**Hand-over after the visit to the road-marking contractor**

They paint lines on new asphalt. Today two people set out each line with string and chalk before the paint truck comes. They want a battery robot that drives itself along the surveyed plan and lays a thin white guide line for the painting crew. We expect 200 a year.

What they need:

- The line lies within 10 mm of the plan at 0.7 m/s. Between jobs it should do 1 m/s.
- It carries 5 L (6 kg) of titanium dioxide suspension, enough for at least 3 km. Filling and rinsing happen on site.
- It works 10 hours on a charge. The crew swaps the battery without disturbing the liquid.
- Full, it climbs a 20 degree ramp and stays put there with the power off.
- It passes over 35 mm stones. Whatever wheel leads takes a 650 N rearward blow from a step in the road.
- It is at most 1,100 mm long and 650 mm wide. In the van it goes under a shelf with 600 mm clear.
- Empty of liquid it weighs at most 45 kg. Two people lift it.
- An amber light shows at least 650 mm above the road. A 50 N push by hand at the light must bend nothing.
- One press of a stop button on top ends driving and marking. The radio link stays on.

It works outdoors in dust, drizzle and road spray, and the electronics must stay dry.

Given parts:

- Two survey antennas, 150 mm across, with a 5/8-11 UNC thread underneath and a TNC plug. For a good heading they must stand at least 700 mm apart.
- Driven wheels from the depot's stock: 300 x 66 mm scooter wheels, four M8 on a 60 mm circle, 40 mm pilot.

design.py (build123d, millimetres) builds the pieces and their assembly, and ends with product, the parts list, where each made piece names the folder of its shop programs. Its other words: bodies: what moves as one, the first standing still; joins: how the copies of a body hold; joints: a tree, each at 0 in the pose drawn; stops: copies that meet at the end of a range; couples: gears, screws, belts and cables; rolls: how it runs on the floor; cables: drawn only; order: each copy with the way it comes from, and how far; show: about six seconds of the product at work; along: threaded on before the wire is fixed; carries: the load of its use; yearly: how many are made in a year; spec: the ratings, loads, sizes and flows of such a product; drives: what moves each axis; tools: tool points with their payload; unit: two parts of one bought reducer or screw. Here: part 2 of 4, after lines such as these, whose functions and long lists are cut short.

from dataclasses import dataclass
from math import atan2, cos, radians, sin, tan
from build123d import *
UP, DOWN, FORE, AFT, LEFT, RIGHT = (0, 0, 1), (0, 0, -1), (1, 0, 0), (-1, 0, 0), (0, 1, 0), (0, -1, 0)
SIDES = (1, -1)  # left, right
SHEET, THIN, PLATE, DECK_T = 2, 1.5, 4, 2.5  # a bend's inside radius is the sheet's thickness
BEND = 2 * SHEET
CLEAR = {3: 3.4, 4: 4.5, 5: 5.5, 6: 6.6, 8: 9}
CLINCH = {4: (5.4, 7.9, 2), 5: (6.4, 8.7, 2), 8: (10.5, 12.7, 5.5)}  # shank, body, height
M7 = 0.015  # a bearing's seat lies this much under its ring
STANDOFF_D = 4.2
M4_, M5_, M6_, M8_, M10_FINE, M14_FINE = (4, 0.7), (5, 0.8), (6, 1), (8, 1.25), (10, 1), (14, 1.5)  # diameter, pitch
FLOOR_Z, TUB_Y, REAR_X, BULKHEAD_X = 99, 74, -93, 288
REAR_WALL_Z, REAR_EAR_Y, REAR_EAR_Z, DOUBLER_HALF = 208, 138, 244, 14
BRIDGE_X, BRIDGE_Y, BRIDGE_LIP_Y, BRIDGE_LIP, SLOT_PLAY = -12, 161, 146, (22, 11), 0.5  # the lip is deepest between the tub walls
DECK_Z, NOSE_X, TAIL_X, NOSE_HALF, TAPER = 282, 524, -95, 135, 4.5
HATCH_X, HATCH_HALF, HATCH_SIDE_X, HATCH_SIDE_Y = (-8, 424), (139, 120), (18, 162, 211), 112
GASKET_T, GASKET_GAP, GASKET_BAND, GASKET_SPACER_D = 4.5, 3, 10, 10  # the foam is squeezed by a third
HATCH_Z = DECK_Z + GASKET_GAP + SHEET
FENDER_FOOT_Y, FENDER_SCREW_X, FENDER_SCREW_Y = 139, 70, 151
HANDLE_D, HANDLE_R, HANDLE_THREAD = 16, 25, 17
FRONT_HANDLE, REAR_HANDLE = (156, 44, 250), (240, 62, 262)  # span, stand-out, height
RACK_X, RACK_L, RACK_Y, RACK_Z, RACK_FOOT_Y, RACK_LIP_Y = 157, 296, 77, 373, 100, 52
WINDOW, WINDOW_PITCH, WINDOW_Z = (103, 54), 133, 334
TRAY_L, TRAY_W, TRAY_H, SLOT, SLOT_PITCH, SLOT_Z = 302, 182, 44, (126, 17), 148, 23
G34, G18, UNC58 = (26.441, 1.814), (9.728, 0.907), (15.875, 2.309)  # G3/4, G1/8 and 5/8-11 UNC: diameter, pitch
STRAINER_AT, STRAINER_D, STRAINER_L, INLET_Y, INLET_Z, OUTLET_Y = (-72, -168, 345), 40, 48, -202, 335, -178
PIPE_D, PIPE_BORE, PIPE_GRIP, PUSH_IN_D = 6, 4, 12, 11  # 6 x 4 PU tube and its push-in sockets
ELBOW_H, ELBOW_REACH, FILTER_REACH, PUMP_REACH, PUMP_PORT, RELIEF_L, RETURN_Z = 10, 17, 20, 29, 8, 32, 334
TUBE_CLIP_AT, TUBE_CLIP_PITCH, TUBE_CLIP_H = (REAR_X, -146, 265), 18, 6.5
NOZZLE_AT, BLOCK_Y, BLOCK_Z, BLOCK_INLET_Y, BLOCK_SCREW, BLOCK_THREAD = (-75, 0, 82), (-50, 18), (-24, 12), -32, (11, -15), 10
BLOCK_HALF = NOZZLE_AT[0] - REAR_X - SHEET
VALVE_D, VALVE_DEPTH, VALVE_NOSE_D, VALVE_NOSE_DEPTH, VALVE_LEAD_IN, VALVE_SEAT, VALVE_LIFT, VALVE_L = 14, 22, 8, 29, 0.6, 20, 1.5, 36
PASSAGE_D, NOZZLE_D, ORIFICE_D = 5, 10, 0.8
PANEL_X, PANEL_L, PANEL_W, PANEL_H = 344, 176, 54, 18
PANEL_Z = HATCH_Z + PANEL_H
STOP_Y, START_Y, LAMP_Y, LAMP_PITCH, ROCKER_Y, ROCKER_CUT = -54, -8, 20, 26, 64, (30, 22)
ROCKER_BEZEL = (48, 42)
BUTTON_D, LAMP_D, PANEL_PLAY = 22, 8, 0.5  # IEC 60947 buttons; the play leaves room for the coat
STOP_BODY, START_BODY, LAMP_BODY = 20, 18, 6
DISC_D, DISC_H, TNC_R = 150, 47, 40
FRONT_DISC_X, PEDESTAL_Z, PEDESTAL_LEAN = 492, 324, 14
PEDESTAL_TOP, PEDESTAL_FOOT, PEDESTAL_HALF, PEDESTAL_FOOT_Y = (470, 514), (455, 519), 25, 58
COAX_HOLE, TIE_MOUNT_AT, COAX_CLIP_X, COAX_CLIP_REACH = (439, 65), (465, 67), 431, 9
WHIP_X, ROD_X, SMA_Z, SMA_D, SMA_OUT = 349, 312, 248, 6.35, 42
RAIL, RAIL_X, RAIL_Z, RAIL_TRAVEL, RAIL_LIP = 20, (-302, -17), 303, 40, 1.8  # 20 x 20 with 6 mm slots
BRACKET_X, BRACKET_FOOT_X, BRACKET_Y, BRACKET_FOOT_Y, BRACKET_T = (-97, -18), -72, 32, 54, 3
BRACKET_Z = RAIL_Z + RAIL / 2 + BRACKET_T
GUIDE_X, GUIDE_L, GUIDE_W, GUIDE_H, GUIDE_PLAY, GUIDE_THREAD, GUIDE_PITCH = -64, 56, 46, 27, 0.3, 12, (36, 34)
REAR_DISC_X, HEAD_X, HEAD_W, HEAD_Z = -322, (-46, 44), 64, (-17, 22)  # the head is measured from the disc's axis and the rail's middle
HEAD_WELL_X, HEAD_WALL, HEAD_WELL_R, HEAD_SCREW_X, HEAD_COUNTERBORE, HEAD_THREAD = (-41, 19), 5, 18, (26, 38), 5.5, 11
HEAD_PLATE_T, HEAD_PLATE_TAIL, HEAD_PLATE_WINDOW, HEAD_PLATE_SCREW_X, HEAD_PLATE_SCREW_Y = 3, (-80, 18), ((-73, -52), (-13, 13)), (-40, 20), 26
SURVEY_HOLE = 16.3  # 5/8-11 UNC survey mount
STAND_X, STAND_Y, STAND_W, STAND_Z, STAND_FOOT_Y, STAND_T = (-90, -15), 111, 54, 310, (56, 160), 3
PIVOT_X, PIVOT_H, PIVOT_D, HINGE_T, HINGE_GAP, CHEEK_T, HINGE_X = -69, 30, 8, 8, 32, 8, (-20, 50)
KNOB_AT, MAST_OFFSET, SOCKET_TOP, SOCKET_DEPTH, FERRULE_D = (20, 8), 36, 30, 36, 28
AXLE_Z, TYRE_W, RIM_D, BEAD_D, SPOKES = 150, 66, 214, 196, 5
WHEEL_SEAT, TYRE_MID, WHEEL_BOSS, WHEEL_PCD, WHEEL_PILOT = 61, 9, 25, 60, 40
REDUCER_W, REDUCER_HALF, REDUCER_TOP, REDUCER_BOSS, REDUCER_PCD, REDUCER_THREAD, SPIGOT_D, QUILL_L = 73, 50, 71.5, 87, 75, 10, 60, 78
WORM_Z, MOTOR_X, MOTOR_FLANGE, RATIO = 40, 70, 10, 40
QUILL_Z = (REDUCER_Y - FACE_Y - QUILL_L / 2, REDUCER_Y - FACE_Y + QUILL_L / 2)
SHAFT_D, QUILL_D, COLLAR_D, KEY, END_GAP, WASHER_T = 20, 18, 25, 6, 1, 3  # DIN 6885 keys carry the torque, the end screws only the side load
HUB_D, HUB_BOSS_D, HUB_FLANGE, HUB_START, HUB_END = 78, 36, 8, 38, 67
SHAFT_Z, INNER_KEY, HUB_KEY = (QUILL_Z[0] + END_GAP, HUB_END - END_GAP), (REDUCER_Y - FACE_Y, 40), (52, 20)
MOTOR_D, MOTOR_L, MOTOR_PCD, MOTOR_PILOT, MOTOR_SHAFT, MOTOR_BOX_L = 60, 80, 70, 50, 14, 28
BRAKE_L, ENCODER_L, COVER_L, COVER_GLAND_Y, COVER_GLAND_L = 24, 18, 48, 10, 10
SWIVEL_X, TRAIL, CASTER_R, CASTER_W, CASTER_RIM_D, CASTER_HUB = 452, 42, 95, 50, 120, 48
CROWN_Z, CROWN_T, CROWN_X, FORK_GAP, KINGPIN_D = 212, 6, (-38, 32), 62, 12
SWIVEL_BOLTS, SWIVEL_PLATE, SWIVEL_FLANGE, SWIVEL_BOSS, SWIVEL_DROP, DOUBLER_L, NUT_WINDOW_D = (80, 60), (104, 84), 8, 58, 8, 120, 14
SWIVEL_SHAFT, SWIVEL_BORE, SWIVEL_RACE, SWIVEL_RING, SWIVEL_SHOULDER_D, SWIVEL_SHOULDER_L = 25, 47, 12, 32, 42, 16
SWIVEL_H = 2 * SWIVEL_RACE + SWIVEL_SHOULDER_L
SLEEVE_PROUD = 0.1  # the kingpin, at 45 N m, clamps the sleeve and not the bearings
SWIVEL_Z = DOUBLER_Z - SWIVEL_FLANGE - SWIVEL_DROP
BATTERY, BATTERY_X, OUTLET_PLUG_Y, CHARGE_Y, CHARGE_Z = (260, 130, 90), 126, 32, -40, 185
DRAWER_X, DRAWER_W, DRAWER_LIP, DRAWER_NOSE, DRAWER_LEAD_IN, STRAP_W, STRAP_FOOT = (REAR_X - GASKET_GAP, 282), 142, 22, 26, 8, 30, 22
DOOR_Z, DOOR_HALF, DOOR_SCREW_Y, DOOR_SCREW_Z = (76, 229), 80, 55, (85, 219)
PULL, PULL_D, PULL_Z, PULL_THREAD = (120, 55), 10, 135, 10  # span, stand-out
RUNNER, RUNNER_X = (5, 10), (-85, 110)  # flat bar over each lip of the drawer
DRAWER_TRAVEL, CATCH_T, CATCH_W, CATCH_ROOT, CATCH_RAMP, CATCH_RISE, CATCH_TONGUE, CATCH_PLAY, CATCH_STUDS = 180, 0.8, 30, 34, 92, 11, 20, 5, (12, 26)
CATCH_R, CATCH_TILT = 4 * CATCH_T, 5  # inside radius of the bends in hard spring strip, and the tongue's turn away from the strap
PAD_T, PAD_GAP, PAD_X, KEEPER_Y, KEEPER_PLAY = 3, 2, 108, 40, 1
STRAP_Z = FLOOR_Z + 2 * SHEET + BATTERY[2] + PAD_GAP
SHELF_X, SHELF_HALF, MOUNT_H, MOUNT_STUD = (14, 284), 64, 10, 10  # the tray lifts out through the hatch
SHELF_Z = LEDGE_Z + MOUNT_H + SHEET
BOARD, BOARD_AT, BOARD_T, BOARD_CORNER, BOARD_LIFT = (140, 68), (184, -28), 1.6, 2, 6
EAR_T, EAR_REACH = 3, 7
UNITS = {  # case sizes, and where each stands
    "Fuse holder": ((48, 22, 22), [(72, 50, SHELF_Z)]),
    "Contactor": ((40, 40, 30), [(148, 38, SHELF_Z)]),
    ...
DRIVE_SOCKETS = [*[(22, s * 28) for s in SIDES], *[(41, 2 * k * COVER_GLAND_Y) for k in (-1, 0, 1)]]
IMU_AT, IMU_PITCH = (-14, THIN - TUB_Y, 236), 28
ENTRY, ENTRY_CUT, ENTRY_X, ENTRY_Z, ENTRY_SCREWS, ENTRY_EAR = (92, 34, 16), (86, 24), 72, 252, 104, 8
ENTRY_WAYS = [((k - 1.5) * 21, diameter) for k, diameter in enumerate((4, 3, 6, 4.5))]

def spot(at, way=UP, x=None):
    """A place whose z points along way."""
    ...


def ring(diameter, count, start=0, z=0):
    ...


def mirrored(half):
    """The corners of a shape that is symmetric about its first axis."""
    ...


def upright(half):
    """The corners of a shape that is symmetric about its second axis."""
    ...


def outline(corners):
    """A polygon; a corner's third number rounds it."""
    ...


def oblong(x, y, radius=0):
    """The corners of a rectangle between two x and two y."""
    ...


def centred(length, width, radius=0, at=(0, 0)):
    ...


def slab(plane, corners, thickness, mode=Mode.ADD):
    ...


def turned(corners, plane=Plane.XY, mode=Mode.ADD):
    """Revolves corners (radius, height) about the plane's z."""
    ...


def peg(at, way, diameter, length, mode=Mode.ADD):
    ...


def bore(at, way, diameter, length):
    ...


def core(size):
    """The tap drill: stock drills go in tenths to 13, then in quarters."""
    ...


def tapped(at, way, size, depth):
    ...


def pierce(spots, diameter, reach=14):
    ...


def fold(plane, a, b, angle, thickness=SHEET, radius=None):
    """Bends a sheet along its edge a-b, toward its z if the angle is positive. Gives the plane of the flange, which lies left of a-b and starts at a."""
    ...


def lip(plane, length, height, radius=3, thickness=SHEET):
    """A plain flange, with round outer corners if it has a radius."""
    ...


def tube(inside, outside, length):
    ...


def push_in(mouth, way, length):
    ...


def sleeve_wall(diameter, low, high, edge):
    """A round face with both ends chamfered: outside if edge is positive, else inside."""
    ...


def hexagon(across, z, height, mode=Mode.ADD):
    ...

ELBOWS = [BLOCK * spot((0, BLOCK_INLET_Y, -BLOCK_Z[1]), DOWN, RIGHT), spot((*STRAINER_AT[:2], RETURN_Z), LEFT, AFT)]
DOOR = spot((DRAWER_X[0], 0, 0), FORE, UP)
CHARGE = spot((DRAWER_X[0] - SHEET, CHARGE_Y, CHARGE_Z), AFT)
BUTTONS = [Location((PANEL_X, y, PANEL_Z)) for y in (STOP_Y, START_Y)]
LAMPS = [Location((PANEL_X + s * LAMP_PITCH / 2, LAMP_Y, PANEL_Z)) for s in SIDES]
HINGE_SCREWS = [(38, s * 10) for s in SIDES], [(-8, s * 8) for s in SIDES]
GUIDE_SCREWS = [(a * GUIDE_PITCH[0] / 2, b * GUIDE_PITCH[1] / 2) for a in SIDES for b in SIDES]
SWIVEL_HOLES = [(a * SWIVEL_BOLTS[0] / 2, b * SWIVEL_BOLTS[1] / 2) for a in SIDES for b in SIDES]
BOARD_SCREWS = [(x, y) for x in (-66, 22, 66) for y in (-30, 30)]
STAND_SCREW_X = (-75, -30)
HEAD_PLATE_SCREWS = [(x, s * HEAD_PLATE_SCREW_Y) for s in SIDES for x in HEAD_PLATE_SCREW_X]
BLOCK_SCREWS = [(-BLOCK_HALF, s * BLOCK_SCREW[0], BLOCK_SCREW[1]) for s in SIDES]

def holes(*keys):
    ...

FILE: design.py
def gasket_inside():
    """A narrow band, so that the hatch stays flat between its screws, with an ear round each spacer."""
    (rear, front), ear = HATCH_X, GASKET_SPACER_D / 2 + 5
    band = lambda x: (x, HATCH_HALF[0] + (HATCH_HALF[1] - HATCH_HALF[0]) * (x - rear) / (front - rear) - GASKET_BAND, 3)
    root = lambda x: (x, HATCH_SIDE_Y - ear, 3)
    sides = [corner for x in HATCH_SIDE_X for corner in (band(x - ear), root(x - ear), root(x + ear), band(x + ear))]
    return mirrored([root(rear + GASKET_BAND), *sides[2:], band(front - GASKET_BAND - ear - 1), (front - GASKET_BAND - ear - 1, HATCH_SIDE_Y - ear - 2, 3), (front - GASKET_BAND, HATCH_SIDE_Y - ear - 2, 3)])


GASKET_OUTLINE, GASKET_HOLES = mirrored([(HATCH_X[0] - 0.5, HATCH_HALF[0] + 0.5, 10), (HATCH_X[1] + 0.5, HATCH_HALF[1] + 0.5, 10)]), holes("hatch front", "hatch rear", "hatch side")


def make_hatch_gasket():
    """Drawn at its free thickness. It holds the spacers that the hatch is screwed down on."""
    base = Plane.XY.offset(DECK_Z)
    with BuildPart() as gasket:
        slab(base, GASKET_OUTLINE, GASKET_T)
        slab(base, gasket_inside(), GASKET_T, Mode.SUBTRACT)
        pierce(GASKET_HOLES, GASKET_SPACER_D)
    return gasket.part


PANEL_GASKET_OUTLINE, ROCKER_BODY = centred(PANEL_W + 1, PANEL_L + 1, 2), (ROCKER_CUT[0] - 0.2, ROCKER_CUT[1] - 0.2)
PANEL_GASKET_HOLES = [(0, STOP_Y, STOP_BODY - 1), (0, START_Y, START_BODY - 0.8), *[(s * LAMP_PITCH / 2, LAMP_Y, LAMP_BODY - 0.3) for s in SIDES], *[(0, p.position.Y, STANDOFF_D - 0.2) for p in holes("panel")]]


def make_panel_gasket():
    """The panel's rim squeezes it onto the hatch, and its round holes are a twentieth under what passes them"""
    with BuildPart() as gasket:
        slab(Plane.XY, PANEL_GASKET_OUTLINE, GASKET_T)
        slab(Plane.XY, centred(*ROCKER_BODY, 0, (0, ROCKER_Y)), GASKET_T, Mode.SUBTRACT)
        for x, y, diameter in PANEL_GASKET_HOLES:
            bore((x, y, 0), UP, diameter, GASKET_T)
    return gasket.part


def open_box(length, width, height, thickness, angle):
    """A sheet with its four edges folded up or down, corners open. Gives the planes of the front, left, rear and right wall."""
    x, y, relief, base = length / 2 - 2 * thickness, width / 2 - 2 * thickness, 0.4, Plane.XY
    slab(base, oblong((-x, x), (-y, y)), thickness)
    walls = []
    for a, b, reach in (((x, y - relief), (x, relief - y), y), ((relief - x, y), (x - relief, y), x), ((-x, relief - y), (-x, y - relief), y), ((x - relief, -y), (relief - x, -y), x)):
        wall = fold(base, a, b, angle, thickness)
        wall = wall.shift_origin(wall.from_local_coords((reach - relief, 0)))
        half = [(reach - relief, 0), (reach - relief, thickness), (reach + thickness - 0.2, 2 * thickness), (reach + thickness - 0.2, height - 2 * thickness, 1)]
        slab(wall, upright(half), thickness)
        walls.append(wall)
    return walls


def make_button_panel():
    home = Location((PANEL_X, 0, PANEL_Z - THIN)).inverse()
    with BuildPart() as panel:
        open_box(PANEL_W, PANEL_L, PANEL_H - GASKET_GAP, THIN, -90)
        pierce([home * p for p in BUTTONS], BUTTON_D + PANEL_PLAY, 4)
        pierce([home * p for p in LAMPS], LAMP_D + PANEL_PLAY, 4)
        pierce([home * p for p in holes("panel")], STANDOFF_D, 24)
        slab(Plane.XY, centred(*ROCKER_CUT, 0, (0, ROCKER_Y)), THIN, Mode.SUBTRACT)
    return panel.part


def make_rack_frame():
    web, half, home = Plane((0, RACK_Y, 0), FORE, RIGHT), RACK_L / 2, Pos(-RACK_X, 0, 0)
    low, high = HATCH_Z + BEND, RACK_Z - BEND
    with BuildPart() as frame:
        slab(web, oblong((-half, half), (low, high)), SHEET)
        lip(fold(web, (half, low), (-half, low), -90), RACK_L, RACK_FOOT_Y - RACK_Y - SHEET, 9)
        lip(fold(web, (-half, high), (half, high), 90), RACK_L, RACK_Y - BEND - RACK_LIP_Y, 5)
        for s in SIDES:
            slab(web, centred(*WINDOW, 8, (s * WINDOW_PITCH / 2, WINDOW_Z)), SHEET, Mode.SUBTRACT)
        pierce([home * p for p in holes("rack")], CLEAR[5] + 0.5)
        pierce([home * p for p in holes("tank tray")], CLINCH[4][0])
    return frame.part


def make_tank_tray():
    home, top = Location((RACK_X, 0, RACK_Z)).inverse(), TRAY_H - BEND
    with BuildPart() as tray:
        _, left, rear, right = open_box(TRAY_L, TRAY_W, TRAY_H, SHEET, 90)
        for wall in (left, right):
            for s in SIDES:
                slab(wall, centred(*SLOT, 3, (s * SLOT_PITCH / 2, SLOT_Z - BEND)), SHEET, Mode.SUBTRACT)
        slab(rear, [(-26, top), (-18, 18, 5), (18, 18, 5), (26, top)], SHEET, Mode.SUBTRACT)  # room for the tap
        pierce([home * p for p in holes("tank tray")], CLEAR[4] + 0.5)
    return tray.part


def make_antenna_pedestal():
    base, turn = Plane.XY.offset(PEDESTAL_Z - SHEET), 90 - PEDESTAL_LEAN
    half, top, foot, spread = PEDESTAL_HALF - 3, PEDESTAL_TOP[1] - PEDESTAL_TOP[0], PEDESTAL_FOOT[1] - PEDESTAL_FOOT[0], PEDESTAL_TOP[0] - PEDESTAL_FOOT[0]
    run = (PEDESTAL_Z - DECK_Z - SHEET - 3 * SHEET * (1 - cos(radians(turn)))) / sin(radians(turn))
    with BuildPart() as pedestal:
        slab(base, oblong(PEDESTAL_TOP, (0, half)), SHEET)
        leg = fold(base, (PEDESTAL_TOP[0], half), (PEDESTAL_TOP[1], half), -turn)
        slab(leg, [(0, 0), (top, 0), (top, 4), (foot - spread, run - 4), (foot - spread, run), (-spread, run), (-spread, run - 4), (0, 4)], SHEET)
        sole = fold(leg, (-spread, run), (foot - spread, run), turn)
        lip(sole, foot, PEDESTAL_FOOT_Y - sole.origin.Y, 6)
        mirror(about=Plane.XZ)
        pierce(holes("pedestal"), CLEAR[5] + 0.5, 4)
        pierce([Location((FRONT_DISC_X, 0, PEDESTAL_Z))], SURVEY_HOLE)
    return pedestal.part


def make_rear_bracket():
    base, (rear, front), back = Plane.XY.offset(BRACKET_Z - BRACKET_T), BRACKET_X, 2 * BRACKET_T
    half, length, height, step = BRACKET_Y - back, front - rear, BRACKET_Z - DECK_Z - 2 * back, BRACKET_FOOT_X - rear
    with BuildPart() as bracket:
        slab(base, oblong(BRACKET_X, (0, half)), BRACKET_T)
        leg = fold(base, (rear, half), (front, half), -90, BRACKET_T)
        slab(leg, [(0, 0), (length, 0), (length, height), (step, height), (step, height - 2), (0, 5, 3)], BRACKET_T)
        lip(fold(leg, (step, height), (length, height), 90, BRACKET_T), length - step, BRACKET_FOOT_Y - BRACKET_Y - BRACKET_T, 5, BRACKET_T)
        mirror(about=Plane.XZ)
        pierce(holes("bracket"), CLEAR[5] + 0.5, 4)
        pierce(holes("rail guide", "rail"), CLEAR[4], 4)
    return bracket.part


def make_mast_pedestal():
    base, back = Plane.XY.offset(STAND_Z - STAND_T), 2 * STAND_T
    rear, front = STAND_X[0], STAND_X[1] - back
    inner, outer, length, height = STAND_Y - STAND_W / 2 + back, STAND_Y + STAND_W / 2 - back, front - 0.4 - rear, STAND_Z - DECK_Z - 2 * back
    with BuildPart() as pedestal:
        slab(base, oblong((rear, front), (inner, outer)), STAND_T)
        for a, b, foot_y in (((rear, outer), (front - 0.4, outer), STAND_FOOT_Y[1]), ((front - 0.4, inner), (rear, inner), STAND_FOOT_Y[0])):
            leg = fold(base, a, b, -90, STAND_T)
            slab(leg, oblong((0, length), (0, height)), STAND_T)
            sole = fold(leg, (0, height), (length, height), 90, STAND_T)
            lip(sole, length, abs(foot_y - sole.origin.Y), 5, STAND_T)
        lip(fold(base, (front, outer - 0.4), (front, inner + 0.4), -90, STAND_T), outer - inner - 0.8, height + back - 0.5, 1, STAND_T)
        pierce(holes("stand", "left fender"), CLEAR[5] + 0.5, 4)
        pierce(holes("hinge front"), CLINCH[5][0], 12)
        pierce(holes("hinge rear"), CLEAR[5], 4)
    return pedestal.part


def make_inlet_bracket():
    base, (rear, front), (x, y, z) = Plane.XY.offset(DECK_Z), (STAND_SCREW_X[0] - 15, STAND_SCREW_X[1] + 10), STRAINER_AT
    root, length, top = y + BEND, front - rear, z - DECK_Z - BEND
    with BuildPart() as bracket:
        slab(base, [(rear, root), (front, root), (front, 10 - FENDER_SCREW_Y, 4), (rear, 10 - FENDER_SCREW_Y, 4)], SHEET)
        slab(fold(base, (front, root), (rear, root), 90), [(0, 0), (length, 0), (length, top + 14, 10), (front - x - 18, top + 14, 10), (front - x - 18, 24, 6), (0, 8, 3)], SHEET)
        pierce(holes("right fender"), CLEAR[5] + 0.5, 4)
        pierce(holes("strainer"), CLEAR[4], 4)
        pierce(ELBOWS[1:], 15, 4)
    return bracket.part


def handle(span, reach, diameter=HANDLE_D, radius=HANDLE_R, size=M8_, depth=HANDLE_THREAD):
    """A bow of rod that stands out along x, with a thread in each end."""
    with BuildPart() as bow:
        with BuildLine() as path:
            FilletPolyline((0, -span / 2), (reach, -span / 2), (reach, span / 2), (0, span / 2), radius=radius)
        with BuildSketch(Plane((0, -span / 2, 0), z_dir=FORE)):
            Circle(diameter / 2)
        sweep(path=path.line)
        for s in SIDES:
            tapped((0, s * span / 2, 0), FORE, size, depth)
    return bow.part


def make_front_handle():
    return handle(*FRONT_HANDLE[:2])


def make_rear_handle():
    return handle(*REAR_HANDLE[:2])


# ---------------------------------------------------------------- battery drawer and electronics


def make_battery_drawer():
    """Its tapered nose, a little wider than the lips, finds the tub's mouth, and the lips' ramps find the runners. The pull's screws hold the door to its rear tab."""
    base, rear, front, half = Plane.XY.offset(FLOOR_Z), DRAWER_X[0] + BEND, DRAWER_X[1] - DRAWER_NOSE, DRAWER_W / 2 - BEND
    length, height, spade = front - rear - 6, DRAWER_LIP - BEND, DRAWER_W / 2 + SLOT_PLAY
    with BuildPart() as drawer:
        slab(base, [(rear, 0), (rear, half), (front + SHEET, half), (front + SHEET, spade, 1), (front + 6, spade, 5), (DRAWER_X[1], spade - DRAWER_LEAD_IN, 5), (DRAWER_X[1], 0)], SHEET)
        slab(fold(base, (rear + 6, half), (front, half), 90), [(0, 0), (length, 0), (length, 6, 3), (length - DRAWER_NOSE, height, 6), (0, height, 6)], SHEET)
        mirror(about=Plane.XZ)
        lip(fold(base, (rear, -half), (rear, half), 90), 2 * half, PULL_Z + 12 - FLOOR_Z - BEND, 5)
        pierce(holes("strap", "charge fuse"), M4_[0])
        pierce(holes("pull"), CLEAR[5])
    return drawer.part


def make_drawer_runner():
    """Keeps the drawer level while it is out."""
    with BuildPart() as runner:
        slab(Plane.YZ, centred(*RUNNER), RUNNER_X[1] - RUNNER_X[0])
    return runner.part


def make_drawer_catch():
    """A spring leaf on the strap. Its step meets the rear wall with the drawer 180 out; 4 N on the tongue lets it pass, and its ramp ducks under the wall on the way in."""
    half = CATCH_W / 2
    with BuildPart() as catch:
        slab(Plane.XY, mirrored([(0, half), (CATCH_ROOT, half, 3)]), CATCH_T)
        ramp = fold(Plane.XY, (0, -half), (0, half), CATCH_RISE, CATCH_T, CATCH_R)
        lip(ramp, CATCH_W, CATCH_RAMP, 0, CATCH_T)
        step = fold(ramp, (0, CATCH_RAMP), (CATCH_W, CATCH_RAMP), -90 - CATCH_RISE, CATCH_T, CATCH_R)
        drop = STRAP_Z + step.origin.Z - (REAR_WALL_Z - CATCH_PLAY) - CATCH_R
        lip(step, CATCH_W, drop, 0, CATCH_T)
        lip(fold(step, (0, drop), (CATCH_W, drop), 90 + CATCH_TILT, CATCH_T, CATCH_R), CATCH_W, CATCH_TONGUE, 5, CATCH_T)
        pierce([Pos(x, 0) for x in CATCH_STUDS], CLEAR[4])
    return catch.part


DOOR_OUTLINE, DOOR_WINDOW = oblong(DOOR_Z, (-DOOR_HALF, DOOR_HALF), 5), oblong((FLOOR_Z - BEND, REAR_WALL_Z), (3 - DRAWER_W / 2, DRAWER_W / 2 - 3), 2)
DOOR_HOLES = [DOOR.inverse() * p for p in holes("door top", "door foot")]


def make_battery_door():
    """x points up, and z = 0 is its inner face."""
    home = DOOR.inverse()
    with BuildPart() as door:
        slab(Plane.XY.offset(-SHEET), DOOR_OUTLINE, SHEET)
        pierce(DOOR_HOLES, CLEAR[5] + 0.5)
        pierce([home * p for p in holes("pull")], CLEAR[5])
        pierce([home * CHARGE], 16 + PANEL_PLAY)
    return door.part


def make_door_gasket():
    """Stuck on the door; it closes on rear wall, tub walls and sill. Drawn at its free thickness."""
    with BuildPart() as gasket:
        slab(Plane.XY, DOOR_OUTLINE, GASKET_T)
        slab(Plane.XY, DOOR_WINDOW, GASKET_T, Mode.SUBTRACT)
        pierce(DOOR_HOLES, GASKET_SPACER_D)
    return gasket.part


def make_battery_strap():
    base, half, height = Plane.XY.offset(BATTERY[2] + PAD_GAP), BATTERY[0] / 2 - SHEET + 1, BATTERY[2] + PAD_GAP + SHEET - 2 * BEND
    with BuildPart() as strap:
        slab(base, oblong((0, half), (-STRAP_W / 2, STRAP_W / 2)), SHEET)
        leg = fold(base, (half, STRAP_W / 2), (half, -STRAP_W / 2), -90)
        slab(leg, oblong((0, STRAP_W), (0, height)), SHEET)
        lip(fold(leg, (0, height), (STRAP_W, height), 90), STRAP_W, STRAP_FOOT - SHEET, 5)
        mirror(about=Plane.YZ)
        pierce([Pos(-BATTERY_X, 0, -FLOOR_Z) * p for p in holes("strap")], CLEAR[4] + 0.5, 4)
        pierce([Pos(-BATTERY_X, 0, -FLOOR_Z) * p for p in holes("catch")], M4_[0], 6)
    return strap.part


def make_battery_pad():
    """Drawn at its free thickness: the strap squeezes it by a third."""
    with BuildPart() as pad:
        slab(Plane.XY.offset(-PAD_T), centred(STRAP_W, STRAP_W), PAD_T)
    return pad.part


def make_electronics_tray():
    with BuildPart() as tray:
        slab(Plane.XY.offset(SHELF_Z - SHEET), oblong(SHELF_X, (-SHELF_HALF, SHELF_HALF), 6), SHEET)
        pierce(holes("tray units"), CLINCH[4][0])
        pierce(holes("board"), STANDOFF_D)
        pierce(holes("tray"), CLEAR[4])
    return tray.part


def make_controller_board():
    with BuildPart() as board:
        slab(Plane.XY, centred(*BOARD, BOARD_CORNER), BOARD_T)
        pierce([Pos(x, y) for x, y in BOARD_SCREWS], 3.2)
    return board.part


def make_battery():
    length, width, height = BATTERY
    with BuildPart() as pack:
        slab(Plane.XY, centred(length, width), height)
        fillet(pack.edges(), 4)
        for y, wide in ((OUTLET_PLUG_Y, 22), (CHARGE_Y, 10)):  # XT90 outlet, XT30 charging inlet
            slab(Plane((-length / 2, y, 50), LEFT, AFT), centred(wide, 11, 2), 10)
    return pack.part


def cased(name, sockets=(), posts=()):
    """A bought module with two screw ears, plug sockets (x, y, length, width) and terminal posts (x, y) on top."""
    length, width, height = UNITS[name][0]
    with BuildPart() as unit:
        slab(Plane.XY, centred(length, width, 19 if name == "Contactor" else 3), height)
        slab(Plane.XY, centred(length + 4 * EAR_REACH - 2, 14, 4), EAR_T)
        pierce([Pos(s * (length / 2 + EAR_REACH), 0) for s in SIDES], CLEAR[4])
        for x, y, *size in sockets:
            slab(Plane.XY.offset(height), centred(*size, 1, (x, y)), 4)
        for x, y in posts:
            peg((x, y, height), UP, 7, 4)
    return unit.part


def make_fuse_holder():
    return cased("Fuse holder", posts=[(-15, 0), (15, 0)])


def make_contactor():
    return cased("Contactor", [(0, -12, 14, 6)], [(-10, 4), (10, 4)])


def make_precharge_relay():
    return cased("Precharge relay", [(14, 0, 6, 9)], [(-13, 0), (2, 0)])


def make_charge_fuse():
    return cased("Charge fuse", [(-10, 0, 6, 11), (10, 0, 6, 11)])


def make_terminal_block():
    return cased("Terminal block", [(0, 0, 9, 18), (13, 0, 9, 18)], [(-13, -6), (-13, 6)])


def make_converter():
    return cased("Converter", [(-14, 10, 8, 14), (14, -14, 8, 12)])


def make_rtk_receiver():
    return cased("RTK receiver", [(20, -12, 7, 14)], [(-20, 6), (20, 12)])


def make_modem():
    return cased("Modem", [(-16, 8, 7, 14)], [(16, 8)])


def make_remote_receiver():
    return cased("Remote receiver", [(-11, 0, 7, 12)], [(11, 0)])


def make_motor_drive():
    return cased("Motor drive", [(*at, 12, 10) for at in DRIVE_SOCKETS])

def make_imu():
    with BuildPart() as imu:
        slab(Plane.XY, centred(40, 30, 3), 14)
        slab(Plane.XY.offset(14), centred(12, 7, 1), 4)
        for s in SIDES:
            bore((s * IMU_PITCH / 2, 0, 0), UP, 4, 8)
    return imu.part


def make_rubber_mount():
    with BuildPart() as mount:
        peg((0, 0, 0), UP, 15, MOUNT_H)
        peg((0, 0, -MOUNT_STUD), UP, M4_[0], MOUNT_H + 2 * MOUNT_STUD)
    return mount.part


def make_stop_button():
    with BuildPart() as button:
        turned([(0, -44), (STOP_BODY / 2, -44), (STOP_BODY / 2, -12), (BUTTON_D / 2, -12), (BUTTON_D / 2, 0), (14, 0), (14, 3), (11, 3), (11, 5), (15, 5), (15, 18, 2), (0, 19)])
    return button.part


def make_start_button():
    with BuildPart() as button:
        turned([(0, -30), (START_BODY / 2, -30), (START_BODY / 2, -12), (BUTTON_D / 2, -12), (BUTTON_D / 2, 0), (14, 0), (13, 3), (10, 3), (10, 6, 1), (0, 6.5)])
    return button.part


def make_status_lamp():
    with BuildPart() as lamp:
        turned([(0, -20), (LAMP_BODY / 2, -20), (LAMP_BODY / 2, -10), (LAMP_D / 2, -10), (LAMP_D / 2, 0), (5, 0), (5, 1), (3, 2.5), (0, 3)])
    return lamp.part


def make_main_switch():
    length, width = ROCKER_CUT
    with BuildPart() as switch:
        slab(Plane.XY, centred(*ROCKER_BEZEL, 2), 0.8)
        slab(Plane.XY, centred(length + 3, width + 4, 2), 2)
        slab(Plane.XY.offset(-20), centred(*ROCKER_BODY), 20)
        slab(Plane.XZ.offset(-8), [(-12, 2), (12, 2), (12, 6), (0, 4), (-12, 3)], 16)
        for s in SIDES:
            slab(Plane.XZ.offset(-5), [(s * (length / 2 - 1), -THIN), (s * (length / 2 + 0.4), -THIN), (s * (length / 2 - 1), -10)], 10)
            slab(Plane.XY.offset(-28), centred(0.8, 6.3, 0, (s * 6, 0)), 8)
    return switch.part


def make_charge_socket():
    with BuildPart() as socket:
        turned([(0, -14), (6, -14), (6, -8), (8, -8), (8, 0), (10, 0), (10, 2), (8, 2), (8, 9), (6, 9), (6, 2), (0, 2)])
    return socket.part


def make_socket_cap():
    with BuildPart() as cap:
        turned([(8, 3), (10, 3), (10, 12, 1), (0, 12), (0, 9), (8, 9)])
    return cap.part


def make_cable_entry():
    length, width, height = ENTRY
    with BuildPart() as entry:
        slab(Plane.XY, centred(ENTRY_SCREWS + 14, width, 8), ENTRY_EAR)
        slab(Plane.XY, centred(length, width, 2), height)
        pierce([Pos(s * ENTRY_SCREWS / 2, 0) for s in SIDES], CLEAR[5])
        for x, diameter in ENTRY_WAYS:
            bore((x, 0, 0), UP, diameter, height)
    return entry.part


def make_tube_clip():
    with BuildPart() as clip:
        slab(Plane.XY, centred(TUBE_CLIP_PITCH, 10), EAR_T)
        for s in SIDES:
            slab(Plane.XY, centred(PIPE_D + 3, 10, 1, (s * TUBE_CLIP_PITCH / 2, 0)), TUBE_CLIP_H + 2)
            bore((s * TUBE_CLIP_PITCH / 2, -5, TUBE_CLIP_H), LEFT, PIPE_D, 10)
        pierce([Location()], CLEAR[4])
    return clip.part


def make_coax_clip():
    with BuildPart() as clip:
        slab(Plane.XY, oblong((-5, COAX_CLIP_REACH), (-5, 5), 2), EAR_T)
        peg((COAX_CLIP_REACH, -4, EAR_T), LEFT, 2 * EAR_T - 0.4, 8)
        bore((COAX_CLIP_REACH, -5, EAR_T), LEFT, 3, 10)
        pierce([Location()], CLEAR[4])
    return clip.part


# ---------------------------------------------------------------- drive (in shaft and hub z is the axle, outward from the drive plate; in the reducer case it is y)


K6, H7_20, H7_18, KEY_DEPTH = SWIVEL_SHAFT + 0.008, SHAFT_D - 0.02, QUILL_D - 0.02, 3.5
SHAFT_OUTSIDE = [(H7_18 / 2 - 1, SHAFT_Z[0]), (H7_18 / 2, SHAFT_Z[0] + 1), (H7_18 / 2, QUILL_Z[1]), *sleeve_wall(COLLAR_D, QUILL_Z[1], HUB_START, 0.4),
                 (H7_20 / 2, HUB_START), (H7_20 / 2, SHAFT_Z[1] - 0.7), (H7_20 / 2 - 0.7, SHAFT_Z[1])]
SHAFT_THREAD, INNER_THREAD = 18, 14
KEY_SEATS = [(QUILL_D / 2 - KEY_DEPTH, *INNER_KEY), (SHAFT_D / 2 - KEY_DEPTH, *HUB_KEY)]  # floor, middle, length


def make_wheel_shaft():
    """18 h7 in the reducer, 20 h7 in the hub, each drawn against the collar by an end screw. The reducer's own bearings carry it: they allow 1100 N at the tyre, which bears 160."""
    with BuildPart() as shaft:
        turned([(0, SHAFT_Z[0]), *SHAFT_OUTSIDE, (0, SHAFT_Z[1])])
        tapped((0, 0, SHAFT_Z[0]), UP, M6_, INNER_THREAD)
        tapped((0, 0, SHAFT_Z[1]), DOWN, M8_, SHAFT_THREAD)
        for floor, middle, length in KEY_SEATS:
            with BuildSketch(Plane((floor, 0, middle), UP, FORE)):
                SlotOverall(length, KEY)
            extrude(amount=KEY, mode=Mode.SUBTRACT)
    return shaft.part


WHEEL_HOLES, HUB_BACK, KEYWAY = ring(WHEEL_PCD, 4), WHEEL_SEAT - HUB_FLANGE, 2.8
HUB_OUTSIDE = [(HUB_BOSS_D / 2 - 0.5, HUB_START), (HUB_BOSS_D / 2, HUB_START + 0.5), (HUB_BOSS_D / 2, HUB_BACK), (HUB_D / 2 - 0.5, HUB_BACK), (HUB_D / 2, HUB_BACK + 0.5), (HUB_D / 2, WHEEL_SEAT - 0.5),
               (HUB_D / 2 - 0.5, WHEEL_SEAT), (WHEEL_PILOT / 2 - 0.05, WHEEL_SEAT), (WHEEL_PILOT / 2 - 0.05, HUB_END - 1), (WHEEL_PILOT / 2 - 1, HUB_END)]
HUB_INSIDE = [(SHAFT_D / 2 + 0.7, HUB_START), (SHAFT_D / 2, HUB_START + 0.7), (SHAFT_D / 2, HUB_END - 0.5), (SHAFT_D / 2 + 0.5, HUB_END)]


def make_wheel_hub():
    with BuildPart() as hub:
        turned([*HUB_OUTSIDE, *HUB_INSIDE[::-1]])
        slab(Plane.XY.offset(HUB_START), oblong((0, SHAFT_D / 2 + KEYWAY), (-KEY / 2, KEY / 2)), HUB_END - HUB_START, Mode.SUBTRACT)
        pierce([Pos(0, 0, WHEEL_SEAT) * p for p in WHEEL_HOLES], 8)
    return hub.part


SPACERS = {"Swivel spacer": (SWIVEL_SHAFT + 0.2, SWIVEL_RING - 1, SWIVEL_SHOULDER_L),
           "Caster spacer": (12.2, 16.5, (FORK_GAP - CASTER_HUB) / 2), "Caster axle tube": (12.2, 16.5, CASTER_HUB - 16)}


def spacer_walls(name):
    inside, outside, length = SPACERS[name]
    return sleeve_wall(outside, 0, length, 0.3), sleeve_wall(inside, 0, length, -0.3)


def spacer(name):
    outside, inside = spacer_walls(name)
    with BuildPart() as part:
        turned([*outside, *inside[::-1]])
    return part.part


def make_key(length):
    with BuildPart() as key:
        with BuildSketch(Plane((0, 0, 0), UP, FORE)):
            SlotOverall(length - 0.1, KEY)
        extrude(amount=KEY)
    return key.part


def make_reducer_case():
    half, worm, barrel, neck = REDUCER_W / 2, Plane((0, 0, WORM_Z), UP, FORE), REDUCER_TOP - WORM_Z, MOTOR_X - MOTOR_FLANGE
    with BuildPart() as case:
        slab(Plane.XZ.offset(1 - half), centred(2 * REDUCER_HALF, 2 * REDUCER_HALF, 10), REDUCER_W - 2)
        turned(mirrored([(0, QUILL_L / 2), (SPIGOT_D / 2 - 0.5, QUILL_L / 2), (SPIGOT_D / 2, QUILL_L / 2 - 0.5), (SPIGOT_D / 2, half), (REDUCER_BOSS / 2, half)]), Plane.XZ)
        turned([(0, -REDUCER_HALF), (barrel, -REDUCER_HALF, 5), (barrel, REDUCER_HALF), (MOTOR_PILOT / 2, REDUCER_HALF), (MOTOR_PILOT / 2, neck), (0, neck)], worm)
        slab(worm.offset(neck), centred(MOTOR_D, MOTOR_D, 5), MOTOR_FLANGE)
        turned(mirrored([(0, QUILL_L / 2), (15.05, QUILL_L / 2), (15.05, 14), (34, 14)]), Plane.XZ, Mode.SUBTRACT)
        turned([(0, -40), (6.05, -40), (6.05, -28), (13, -28), (13, 28), (12.05, 28), (12.05, MOTOR_X - 3), (MOTOR_PILOT / 2, MOTOR_X - 3), (MOTOR_PILOT / 2, MOTOR_X), (0, MOTOR_X)], worm, Mode.SUBTRACT)
        for s in SIDES:
            for p in ring(REDUCER_PCD, 4, 45):
                bore((p.position.X, s * half, p.position.Y), (0, -s, 0), M6_[0], REDUCER_THREAD)
        for p in ring(MOTOR_PCD, 4, 45):
            bore((MOTOR_X, p.position.X, WORM_Z + p.position.Y), AFT, M4_[0], MOTOR_FLANGE)
    return case.part


def make_worm_wheel():
    """The quill has an 18 H7 bore with a keyway."""
    with BuildPart() as wheel:
        turned(mirrored([(QUILL_D / 2, QUILL_L / 2 - 0.8), (QUILL_D / 2 + 0.8, QUILL_L / 2), (15, QUILL_L / 2), (15, 13.9), (20, 13.9), (20, 9), (29.9, 9)]))
        slab(Plane.XY.offset(-QUILL_L / 2), oblong((0, QUILL_D / 2 + KEYWAY), (-KEY / 2, KEY / 2)), QUILL_L, Mode.SUBTRACT)
    return wheel.part


def motor_shaft(length, mode):
    """The 14 mm shaft with its flat, in front of the motor's face."""
    with BuildSketch(Plane.XY.offset(-length)) as section:
        Circle(MOTOR_SHAFT / 2)
        with Locations((MOTOR_SHAFT - 1.5, 0)):
            Rectangle(MOTOR_SHAFT, MOTOR_SHAFT, mode=Mode.SUBTRACT)
    extrude(section.sketch, amount=length, mode=mode)


def make_worm():
    with BuildPart() as worm:
        turned([(r, z - MOTOR_X) for r, z in ((0, -39.9), (6, -39.9), (6, -20), (9.9, -20), (9.9, 24), (12.9, 24), (12.9, 27.9), (12, 27.9), (12, MOTOR_X - 4), (0, MOTOR_X - 4))])
        motor_shaft(26, Mode.SUBTRACT)
    return worm.part


def make_motor_stator():
    r = MOTOR_D / 2
    with BuildPart() as motor:
        slab(Plane.XY, centred(MOTOR_D, MOTOR_D, 5), 8)
        turned([(0, -3), (MOTOR_PILOT / 2, -3), (MOTOR_PILOT / 2, 8), (r, 8), (r, 30), (r - 1, 31), (r - 1, 34), (r, 35), (r, MOTOR_L, 1), (0, MOTOR_L)])
        slab(Plane((r - 4, 0, MOTOR_BOX_L / 2), UP, FORE), centred(MOTOR_BOX_L, 28, 4), 18)  # terminal box
        turned([(0, -3), (7.55, -3), (7.55, 12), (17, 12), (17, MOTOR_L - 8), (4.05, MOTOR_L - 8), (4.05, MOTOR_L), (0, MOTOR_L)], mode=Mode.SUBTRACT)
        pierce(ring(MOTOR_PCD, 4, 45), CLEAR[4], 8)
    return motor.part


def make_motor_rotor():
    with BuildPart() as rotor:
        turned([(0, 0), (7.5, 0), (7.5, 12.1), (16.5, 12.1), (16.5, MOTOR_L - 8.1), (4, MOTOR_L - 8.1), (4, MOTOR_L + BRAKE_L + 12), (0, MOTOR_L + BRAKE_L + 12)])
        motor_shaft(26, Mode.ADD)
    return rotor.part


def make_brake():
    return tube(8.1, 44, BRAKE_L)


def make_encoder():
    with BuildPart() as encoder:
        turned([(4.05, 0), (19, 0), (19, ENCODER_L, 2), (0, ENCODER_L), (0, 13), (4.05, 13)])
    return encoder.part


def make_motor_cover():
    """Seals brake and encoder in; their leads leave through its glands."""
    r = MOTOR_D / 2
    with BuildPart() as cover:
        turned([(r - 2.5, 0), (r, 0, 1), (r, COVER_L, 4), (0, COVER_L), (0, COVER_L - 2.5), (r - 2.5, COVER_L - 2.5, 1.5)])
        for s in SIDES:
            peg((0, s * COVER_GLAND_Y, COVER_L), UP, 14, COVER_GLAND_L)
    return cover.part


def make_wheel_rim():
    """z = 0 is the face that bears on the hub: four M8 on a 60 circle, pilot 40."""
    inner, outer, seat, lip_r = TYRE_MID - 27, TYRE_MID + 27, BEAD_D / 2, RIM_D / 2
    with BuildPart() as rim:
        for k in range(SPOKES):
            plane = Plane.XY.rotated((0, 0, 360 * k / SPOKES))
            slab(plane, mirrored([(30, 9), (76, 15), (seat - 1, 13.5)]), outer)
            slab(plane, mirrored([(44, 3, 2), (76, 11, 3), (seat - 5, 9.5, 2)]), outer, Mode.SUBTRACT)
        turned([(0, WHEEL_BOSS - 2), (40, WHEEL_BOSS - 2), (80, outer - 3), (seat, outer - 2), (seat, outer), (0, outer)], mode=Mode.SUBTRACT)
        turned([(29, 0), (seat, 0), (seat, 23), (80, 23), (40, 10), (29, 10)], mode=Mode.SUBTRACT)
        turned([(WHEEL_PILOT / 2, 0), (41, 0), (41, WHEEL_BOSS - 2), (WHEEL_PILOT / 2, WHEEL_BOSS - 2)])
        turned([(seat - 3, inner), (lip_r, inner, 1), (lip_r, inner + 4, 1), (seat, inner + 4), (seat, outer - 4), (lip_r, outer - 4, 1), (lip_r, outer, 1), (seat + 3, outer), (seat - 3, outer - 6)])
        pierce(ring(WHEEL_PCD, 4), CLEAR[8], outer)
    return rim.part


def make_wheel_cap():
    with BuildPart() as cap:
        turned([(0, 0), (41, 0), (41, 2, 1.5), (0, 2)])
        pierce(ring(WHEEL_PCD, 4), CLEAR[8])
    return cap.part


def make_tyre():
    """Tread in staggered blocks"""
    blocks, r, seat, half = 44, AXLE_Z, BEAD_D / 2, TYRE_W / 2
    with BuildPart() as tyre:
        turned(mirrored([(seat, 17), (seat, 23), (RIM_D / 2, 23), (RIM_D / 2 + 2, half - 3, 3), (122, half + 1, 40), (r - 14, half - 1), (r - 6.5, half - 4), (r - 3, half - 9), (r - 0.8, 14), (r, 5)]))
        turned(mirrored([(seat, 17), (110, 18, 3), (124, 28, 8), (r - 12, 20, 8)]), mode=Mode.SUBTRACT)
        for z in (-14, 0, 14):
            turned(oblong((r - 3.5, r + 1), (z - 1.2, z + 1.2)), mode=Mode.SUBTRACT)
        grooves = []
        for k in range(2 * blocks):
            plane, s = Plane.XZ.rotated((0, 0, 180 * k / blocks)).offset(-1.4), (-1) ** k
            for cut in ([(r + 1, s * 14), (r - 3, s * 14), (r - 6, s * 24), (r - 13, s * half), (r + 1, s * half)], oblong((r - 3, r + 1), (0, -s * 14))):
                grooves.append(Solid.extrude(plane * outline(cut).face(), plane.z_dir * 2.8))
        add(grooves, mode=Mode.SUBTRACT)
    return tyre.part


# ---------------------------------------------------------------- caster


SWIVEL_OUTLINE, SWIVEL_SEAT = centred(*SWIVEL_PLATE, 12), SWIVEL_BORE - M7


def make_swivel_housing():
    with BuildPart() as housing:
        slab(Plane.XY.offset(SWIVEL_DROP), SWIVEL_OUTLINE, SWIVEL_FLANGE)
        peg((0, 0, 0), UP, SWIVEL_BOSS, SWIVEL_H)
        seat = [(SWIVEL_SHOULDER_D / 2, SWIVEL_SHOULDER_L / 2), (SWIVEL_SEAT / 2, SWIVEL_SHOULDER_L / 2), (SWIVEL_SEAT / 2, SWIVEL_H / 2 - 0.4), (SWIVEL_SEAT / 2 + 0.4, SWIVEL_H / 2), (0, SWIVEL_H / 2)]
        turned(mirrored(seat), Plane.XY.offset(SWIVEL_H / 2), Mode.SUBTRACT)
        pierce([Pos(x, y, SWIVEL_DROP) for x, y in SWIVEL_HOLES], CLEAR[8])
    return housing.part


def make_swivel_spacer():
    return spacer("Swivel spacer")


SLEEVE_BORE, SLEEVE_COLLAR, SLEEVE_Z = 12.2, SWIVEL_RING - 1, (CROWN_Z - SWIVEL_Z, SWIVEL_H + SLEEVE_PROUD)
SLEEVE_OUTSIDE = [(SLEEVE_COLLAR / 2 - 0.3, SLEEVE_Z[0]), (SLEEVE_COLLAR / 2, SLEEVE_Z[0] + 0.3), (SLEEVE_COLLAR / 2, -0.3), (SLEEVE_COLLAR / 2 - 0.3, 0), (K6 / 2, 0), (K6 / 2, SLEEVE_Z[1] - 0.6), (K6 / 2 - 0.6, SLEEVE_Z[1])]
SLEEVE_INSIDE = sleeve_wall(SLEEVE_BORE, *SLEEVE_Z, -0.3)


def make_kingpin_sleeve():
    with BuildPart() as sleeve:
        turned([*SLEEVE_OUTSIDE, *SLEEVE_INSIDE[::-1]])
    return sleeve.part


def make_fork_crown():
    with BuildPart() as crown:
        slab(Plane.XY, oblong(CROWN_X, (-FORK_GAP / 2, FORK_GAP / 2)), CROWN_T)
        pierce([Location()], KINGPIN_D + 0.5)
    return crown.part


def make_fork_leg():
    top = CROWN_Z - CASTER_R
    with BuildPart() as leg:
        slab(Plane.XY, [(TRAIL + CROWN_X[0], top), (TRAIL + CROWN_X[0], top - 30), (-20, -16, 14), (14, -16, 14), (TRAIL + CROWN_X[1], top - 20, 20), (TRAIL + CROWN_X[1], top)], PLATE)
        pierce([Location()], KINGPIN_D + 0.5)
    return leg.part


def make_caster_spacer():
    return spacer("Caster spacer")


def make_caster_axle_tube():
    return spacer("Caster axle tube")


def make_caster_rim():
    r, half = CASTER_RIM_D / 2, CASTER_HUB / 2
    with BuildPart() as rim:
        turned(mirrored([(11, half - 8), (13.98, half - 8), (13.98, half), (19, half), (21, 4, 3), (r - 12, 4, 3), (r - 9, 19), (r, 21, 1), (r, 17), (r - 6, 17)]))
        pierce(ring(70, 5), 18)
    return rim.part


def make_caster_tyre():
    r, half = CASTER_RIM_D / 2, CASTER_W / 2
    with BuildPart() as tyre:
        turned(mirrored([(r - 6, 17), (r, 17), (r + 1, 21), (r + 13, half + 1.5, 14), (CASTER_R - 6, half - 8, 18), (CASTER_R, 5, 20)]))
        for z, depth in ((-12, 6), (-4, 2.5), (4, 2.5), (12, 6)):
            turned(oblong((CASTER_R - depth, CASTER_R + 1), (z - 1, z + 1)), mode=Mode.SUBTRACT)
    return tyre.part


# ---------------------------------------------------------------- outrigger and antennas

RAIL_QUARTER = [(10, 10, 1.5), (3.1, 10), (3.1, 10 - RAIL_LIP), (5.5, 10 - RAIL_LIP), (5.5, 6.6), (2.8, 3.9), (-2.8, 3.9), (-5.5, 6.6), (-5.5, 10 - RAIL_LIP), (-3.1, 10 - RAIL_LIP), (-3.1, 10)]
RAIL_SECTION = [(c * p[0] - s * p[1], s * p[0] + c * p[1], *p[2:]) for c, s in ((1, 0), (0, 1), (-1, 0), (0, -1)) for p in RAIL_QUARTER]
RAIL_BORE, CHANNEL_HALF, GUIDE_DEPTH, GUIDE_OUTLINE = 4.2, (RAIL + GUIDE_PLAY) / 2, RAIL + GUIDE_PLAY, centred(GUIDE_L, GUIDE_W, 3)


def make_outrigger_rail():
    with BuildPart() as rail:
        slab(Plane.YZ, RAIL_SECTION, RAIL_X[1] - RAIL_X[0])
        bore((0, 0, 0), FORE, RAIL_BORE, RAIL_X[1] - RAIL_X[0])
    return rail.part


def make_rail_guide():
    """Screwed tight under the bracket, at z = 0. The rail slides in it until two screws and a nut bar in its slot draw it up against the bracket."""
    with BuildPart() as guide:
        slab(Plane.XY.offset(-GUIDE_H), GUIDE_OUTLINE, GUIDE_H)
        slab(Plane.XY.offset(-GUIDE_DEPTH), centred(GUIDE_L, 2 * CHANNEL_HALF), GUIDE_DEPTH, Mode.SUBTRACT)
        for x, y in GUIDE_SCREWS:
            tapped((x, y, 0), DOWN, M4_, GUIDE_THREAD)
    return guide.part


NOZZLE_DEPTH, VALVE_THREAD, PORT_DEPTH, SCREW_SEAT_D = 13, 11.5, 9, 8
HEAD_OUTLINE = oblong(HEAD_X, (-HEAD_W / 2, HEAD_W / 2), 4)
HEAD_WELL = oblong(HEAD_WELL_X, (HEAD_WALL - HEAD_W / 2, HEAD_W / 2 - HEAD_WALL), HEAD_WELL_R)


def make_antenna_head():
    """Open below, so that a socket reaches the antenna's bolt: the antenna is never turned, and its plug stays beside the head."""
    low, high = HEAD_Z
    with BuildPart() as head:
        slab(Plane.XY.offset(low), HEAD_OUTLINE, high - low)
        slab(Plane.XY.offset(low), HEAD_WELL, high - low, Mode.SUBTRACT)
        slab(Plane.XY.offset(low), oblong((0, HEAD_X[1]), (-CHANNEL_HALF, CHANNEL_HALF)), RAIL / 2 - low, Mode.SUBTRACT)
        for x in HEAD_SCREW_X:
            bore((x, 0, high), DOWN, SCREW_SEAT_D, HEAD_COUNTERBORE)
            bore((x, 0, high), DOWN, CLEAR[4], high)
        for x, y in HEAD_PLATE_SCREWS:
            tapped((x, y, high), DOWN, M4_, HEAD_THREAD)
    return head.part


def make_antenna_plate():
    with BuildPart() as plate:
        slab(Plane.XY, mirrored([(*HEAD_PLATE_TAIL, 6), *[(x, HEAD_W / 2, 4) for x in HEAD_X]]), HEAD_PLATE_T)
        slab(Plane.XY, oblong(*HEAD_PLATE_WINDOW, 4), HEAD_PLATE_T, Mode.SUBTRACT)
        pierce([Location()], SURVEY_HOLE)
        pierce([Pos(x, y) for x, y in HEAD_PLATE_SCREWS], CLEAR[4])
    return plate.part


BLOCK_PROFILE = [(BLOCK_Y[1], BLOCK_Z[1], 2), (BLOCK_Y[0], BLOCK_Z[1], 2), (BLOCK_Y[0], -BLOCK_Z[1], 2), (-BLOCK_Y[1], -BLOCK_Z[1], 6.5), (-BLOCK_Y[1], BLOCK_Z[0], 2), (BLOCK_Y[1], BLOCK_Z[0], 2)]


def make_nozzle_head():
    """The liquid enters between the valve's nose and the relief valve, which sends it back to the strainer while the valve is shut"""
    left, right, inlet = (0, BLOCK_Y[1], 0), (0, BLOCK_Y[0], 0), (0, BLOCK_INLET_Y, -BLOCK_Z[1])
    with BuildPart() as head:
        slab(Plane.YZ.offset(-BLOCK_HALF), BLOCK_PROFILE, 2 * BLOCK_HALF)
        for at in BLOCK_SCREWS:
            tapped(at, FORE, M5_, BLOCK_THREAD)
        tapped((0, 0, BLOCK_Z[0]), UP, M10_FINE, NOZZLE_DEPTH)
        bore((0, 0, BLOCK_Z[0]), UP, PASSAGE_D, -BLOCK_Z[0])
        tapped(left, RIGHT, M14_FINE, VALVE_THREAD)
        nose = VALVE_NOSE_D / 2  # bored H8 for the valve's O-ring
        cavity = [(0, 0), (core(M14_FINE) / 2, 0), (core(M14_FINE) / 2, VALVE_DEPTH), (nose + VALVE_LEAD_IN, VALVE_DEPTH), (nose, VALVE_DEPTH + VALVE_LEAD_IN), (nose, VALVE_NOSE_DEPTH), (0, VALVE_NOSE_DEPTH)]
        turned(cavity, Plane(left, UP, RIGHT), Mode.SUBTRACT)
        tapped(right, LEFT, G18, PORT_DEPTH)
        bore(right, LEFT, PASSAGE_D, -BLOCK_Y[0])
        tapped(inlet, UP, G18, PORT_DEPTH)
        bore(inlet, UP, PASSAGE_D, BLOCK_Z[1] + 1)
    return head.part


NOZZLE_THREAD, NOZZLE_RELIEF, NOZZLE_BODY, NOZZLE_L, NOZZLE_BORE, NOZZLE_FLATS, ORIFICE_L = 12, (8.4, 2), 15, 14, 4, (13, 12), 3
NOZZLE_SEAL = (10.2, 13.9, 1)  # DIN 7603 A 10 x 14
NOZZLE_OUTSIDE = [(2.5, -NOZZLE_L), (NOZZLE_BODY / 2, -NOZZLE_L / 2), (NOZZLE_BODY / 2, 0), (NOZZLE_D / 2, 0), (NOZZLE_D / 2, NOZZLE_THREAD - 0.7), (NOZZLE_D / 2 - 0.7, NOZZLE_THREAD)]


def make_nozzle():
    """M10 x 1, with a relief under the shoulder and two spanner flats."""
    with BuildPart() as nozzle:
        turned([*NOZZLE_OUTSIDE, (NOZZLE_BORE / 2, NOZZLE_THREAD), (NOZZLE_BORE / 2, ORIFICE_L + 1 - NOZZLE_L), (ORIFICE_D / 2, ORIFICE_L - NOZZLE_L), (ORIFICE_D / 2, -NOZZLE_L)])
        turned(oblong((NOZZLE_RELIEF[0] / 2, NOZZLE_D), (0, NOZZLE_RELIEF[1])), mode=Mode.SUBTRACT)
        for s in SIDES:
            slab(Plane.XY.offset(-NOZZLE_L), oblong((-NOZZLE_BODY, NOZZLE_BODY), (s * NOZZLE_FLATS[0] / 2, s * NOZZLE_BODY)), NOZZLE_FLATS[1], Mode.SUBTRACT)
    return nozzle.part


VALVE_RING_Z, VALVE_SEAL, VALVE_TOP = 3.5 - VALVE_NOSE_DEPTH, (4.5, 1.5), 20


def make_valve_body():
    """The cartridge has its own seat behind the inlet in its nose, and cross holes to the outlet."""
    nose, tip = VALVE_NOSE_D / 2 - 0.05, 1 - VALVE_NOSE_DEPTH
    outside = [(nose - 0.4, tip), (nose, tip + 0.4), (nose, 1 - VALVE_DEPTH), (4.75, 1 - VALVE_DEPTH), (4.75, -9), (VALVE_D / 2, -9), (VALVE_D / 2, 8), (12, 8), (12, VALVE_L - 4, 2), (5, VALVE_L - 4), (5, VALVE_L, 1)]
    with BuildPart() as valve:
        turned([(0, tip), *outside, (0, VALVE_L)])
        hexagon(17, 0, 7)
        turned([(0, tip), (1.25, tip), (1.25, -VALVE_SEAT), (3.55, -VALVE_SEAT), (3.55, VALVE_TOP), (0, VALVE_TOP)], mode=Mode.SUBTRACT)
        turned(oblong((2.8, VALVE_NOSE_D), (VALVE_RING_Z - 1, VALVE_RING_Z + 1)), mode=Mode.SUBTRACT)
        pierce([spot((0, 0, 2 - VALVE_SEAT), FORE)], 3, 6)
    return valve.part


def make_valve_ring():
    with BuildPart() as o_ring:
        Torus(3.55, 0.75)
    return o_ring.part


def make_valve_plunger():
    tip = VALVE_LIFT + VALVE_SEAL[1] - VALVE_SEAT
    with BuildPart() as plunger:
        turned([(0, tip), (VALVE_SEAL[0] / 2, tip), (VALVE_SEAL[0] / 2, tip + 3), (3.5, tip + 4), (3.5, VALVE_TOP), (0, VALVE_TOP)])
    return plunger.part


def make_valve_seal():
    with BuildPart() as seal:
        peg((0, 0, VALVE_LIFT - VALVE_SEAT), UP, *VALVE_SEAL)
    return seal.part


def make_relief_valve():
    with BuildPart() as valve:
        peg((0, 0, -7), UP, G18[0], 7)
        hexagon(13, 0, RELIEF_L - PIPE_GRIP - 2)
        push_in((0, 0, RELIEF_L), UP, PIPE_GRIP + 2)
        bore((0, 0, -7), UP, PIPE_BORE, 10)
    return valve.part


def make_tube_elbow():
    with BuildPart() as elbow:
        turned([(0, -7), (G18[0] / 2, -7), (G18[0] / 2, 0), (6.5, 0), (6.5, 4), (6, 4), (6, ELBOW_H + 7, 1), (0, ELBOW_H + 7)])
        push_in((ELBOW_REACH, 0, ELBOW_H), FORE, ELBOW_REACH)
        bore((0, 0, -7), UP, PASSAGE_D, ELBOW_H + 10)
    return elbow.part


def make_gnss_antenna():
    r = DISC_D / 2
    with BuildPart() as disc:
        with BuildSketch(Plane.XZ):
            with BuildLine():
                Polyline((0, DISC_H), (0, 15), (UNC58[0] / 2, 15), (UNC58[0] / 2, 0), (21, 0), (23, 9), (45, 11), (48, 20), (r - 3, 24), (r, 26), (r, 31))
                RadiusArc((r, 31), (r - 4, 35), -5)
                TangentArc((0, DISC_H), (r - 4, 35), tangent=FORE[:2])
            make_face()
        revolve(axis=Axis.Z)
        peg((TNC_R, 0, -6), UP, 12, 18)  # TNC plug
    return disc.part


def make_tie_mount():
    with BuildPart() as mount:
        slab(Plane.XY, centred(16, 16, 2), 4)
        slab(Plane.XY.offset(1.5), centred(16, 4), 1.5, Mode.SUBTRACT)
    return mount.part


def aerial(root_d, tip_d, length, way):
    """An SMA bulkhead with a stub along z, a knuckle, and a rod that stands along way."""
    with BuildPart() as part:
        turned([(0, -9), (SMA_D / 2, -9), (SMA_D / 2, 0), (5, 0), (5, 14), (root_d / 2, 16), (root_d / 2, SMA_OUT), (0, SMA_OUT)])
        turned([(0, -7), (root_d / 2 + 0.5, -7, 3), (root_d / 2 + 0.5, length * 0.4), (root_d / 2 - 0.5, length * 0.45), (tip_d / 2, length, tip_d / 3), (0, length)], Plane((0, 0, SMA_OUT), z_dir=way))
    return part.part


def make_whip_antenna():
    return aerial(10, 7, 162, (1, -0.12, 0.04))


def make_rod_antenna():
    return aerial(6, 5, 74, (1, 0.34, 0.1))


# ---------------------------------------------------------------- mast (origin on the pivot)

CHEEK_PROFILE = [(HINGE_X[0], -PIVOT_H - HINGE_T), (HINGE_X[1], -PIVOT_H - HINGE_T), (HINGE_X[1], -PIVOT_H), (26, -PIVOT_H, 7.5), (32, 19, 9), (-12, 15, 13), (HINGE_X[0], -PIVOT_H)]
SOCKET_REAR, SOCKET_ROUND, HINGE_PLAY, PIVOT_BORE, LEAD_HOLE = -MAST_OFFSET - HINGE_GAP / 2, 12, 0.1, PIVOT_D + 0.03, 10


def make_hinge_base():
    half = HINGE_GAP / 2
    with BuildPart() as base:
        slab(Plane.XZ.offset(-half - CHEEK_T), CHEEK_PROFILE, HINGE_GAP + 2 * CHEEK_T)
        slab(Plane.XY.offset(-PIVOT_H), centred(120, HINGE_GAP + HINGE_PLAY), 60, Mode.SUBTRACT)
        bore((0, 0, 0), LEFT, PIVOT_D, 30)
        bore((0, 0, 0), RIGHT, M6_[0], 30)
        bore((KNOB_AT[0], 0, KNOB_AT[1]), LEFT, M6_[0], 30)
        for holes_at, d in zip(HINGE_SCREWS, (CLEAR[5], 5)):
            for x, y in holes_at:
                bore((x, y, -PIVOT_H), DOWN, d, HINGE_T)
    return base.part


def socket_profile():
    """The heel stops the mast upright, the nose stops it lying down."""
    with BuildSketch() as profile:
        with BuildLine():
            Polyline((PIVOT_H, 3), (PIVOT_H, 14), (14, 26), (-18, SOCKET_TOP), (SOCKET_REAR, SOCKET_TOP), (SOCKET_REAR, -20), (-19, -PIVOT_H), (-3, -PIVOT_H))
            ThreePointArc((-3, -PIVOT_H), (20, -20), (PIVOT_H, 3))
        make_face()
    return profile.sketch


def make_mast_socket():
    with BuildPart() as socket:
        extrude(Plane.XZ * socket_profile(), amount=HINGE_GAP / 2, both=True)
        slab(Plane.XY.offset(-40), [(40, -HINGE_GAP / 2), (40, HINGE_GAP / 2), (SOCKET_REAR, HINGE_GAP / 2, SOCKET_ROUND), (SOCKET_REAR, -HINGE_GAP / 2, SOCKET_ROUND)], 80, Mode.INTERSECT)
        bore((0, -20, 0), LEFT, PIVOT_BORE, 40)
        bore((-MAST_OFFSET, 0, SOCKET_TOP), DOWN, FERRULE_D, SOCKET_DEPTH)
        bore((-MAST_OFFSET, 0, SOCKET_TOP), DOWN, LEAD_HOLE, 70)
    return socket.part
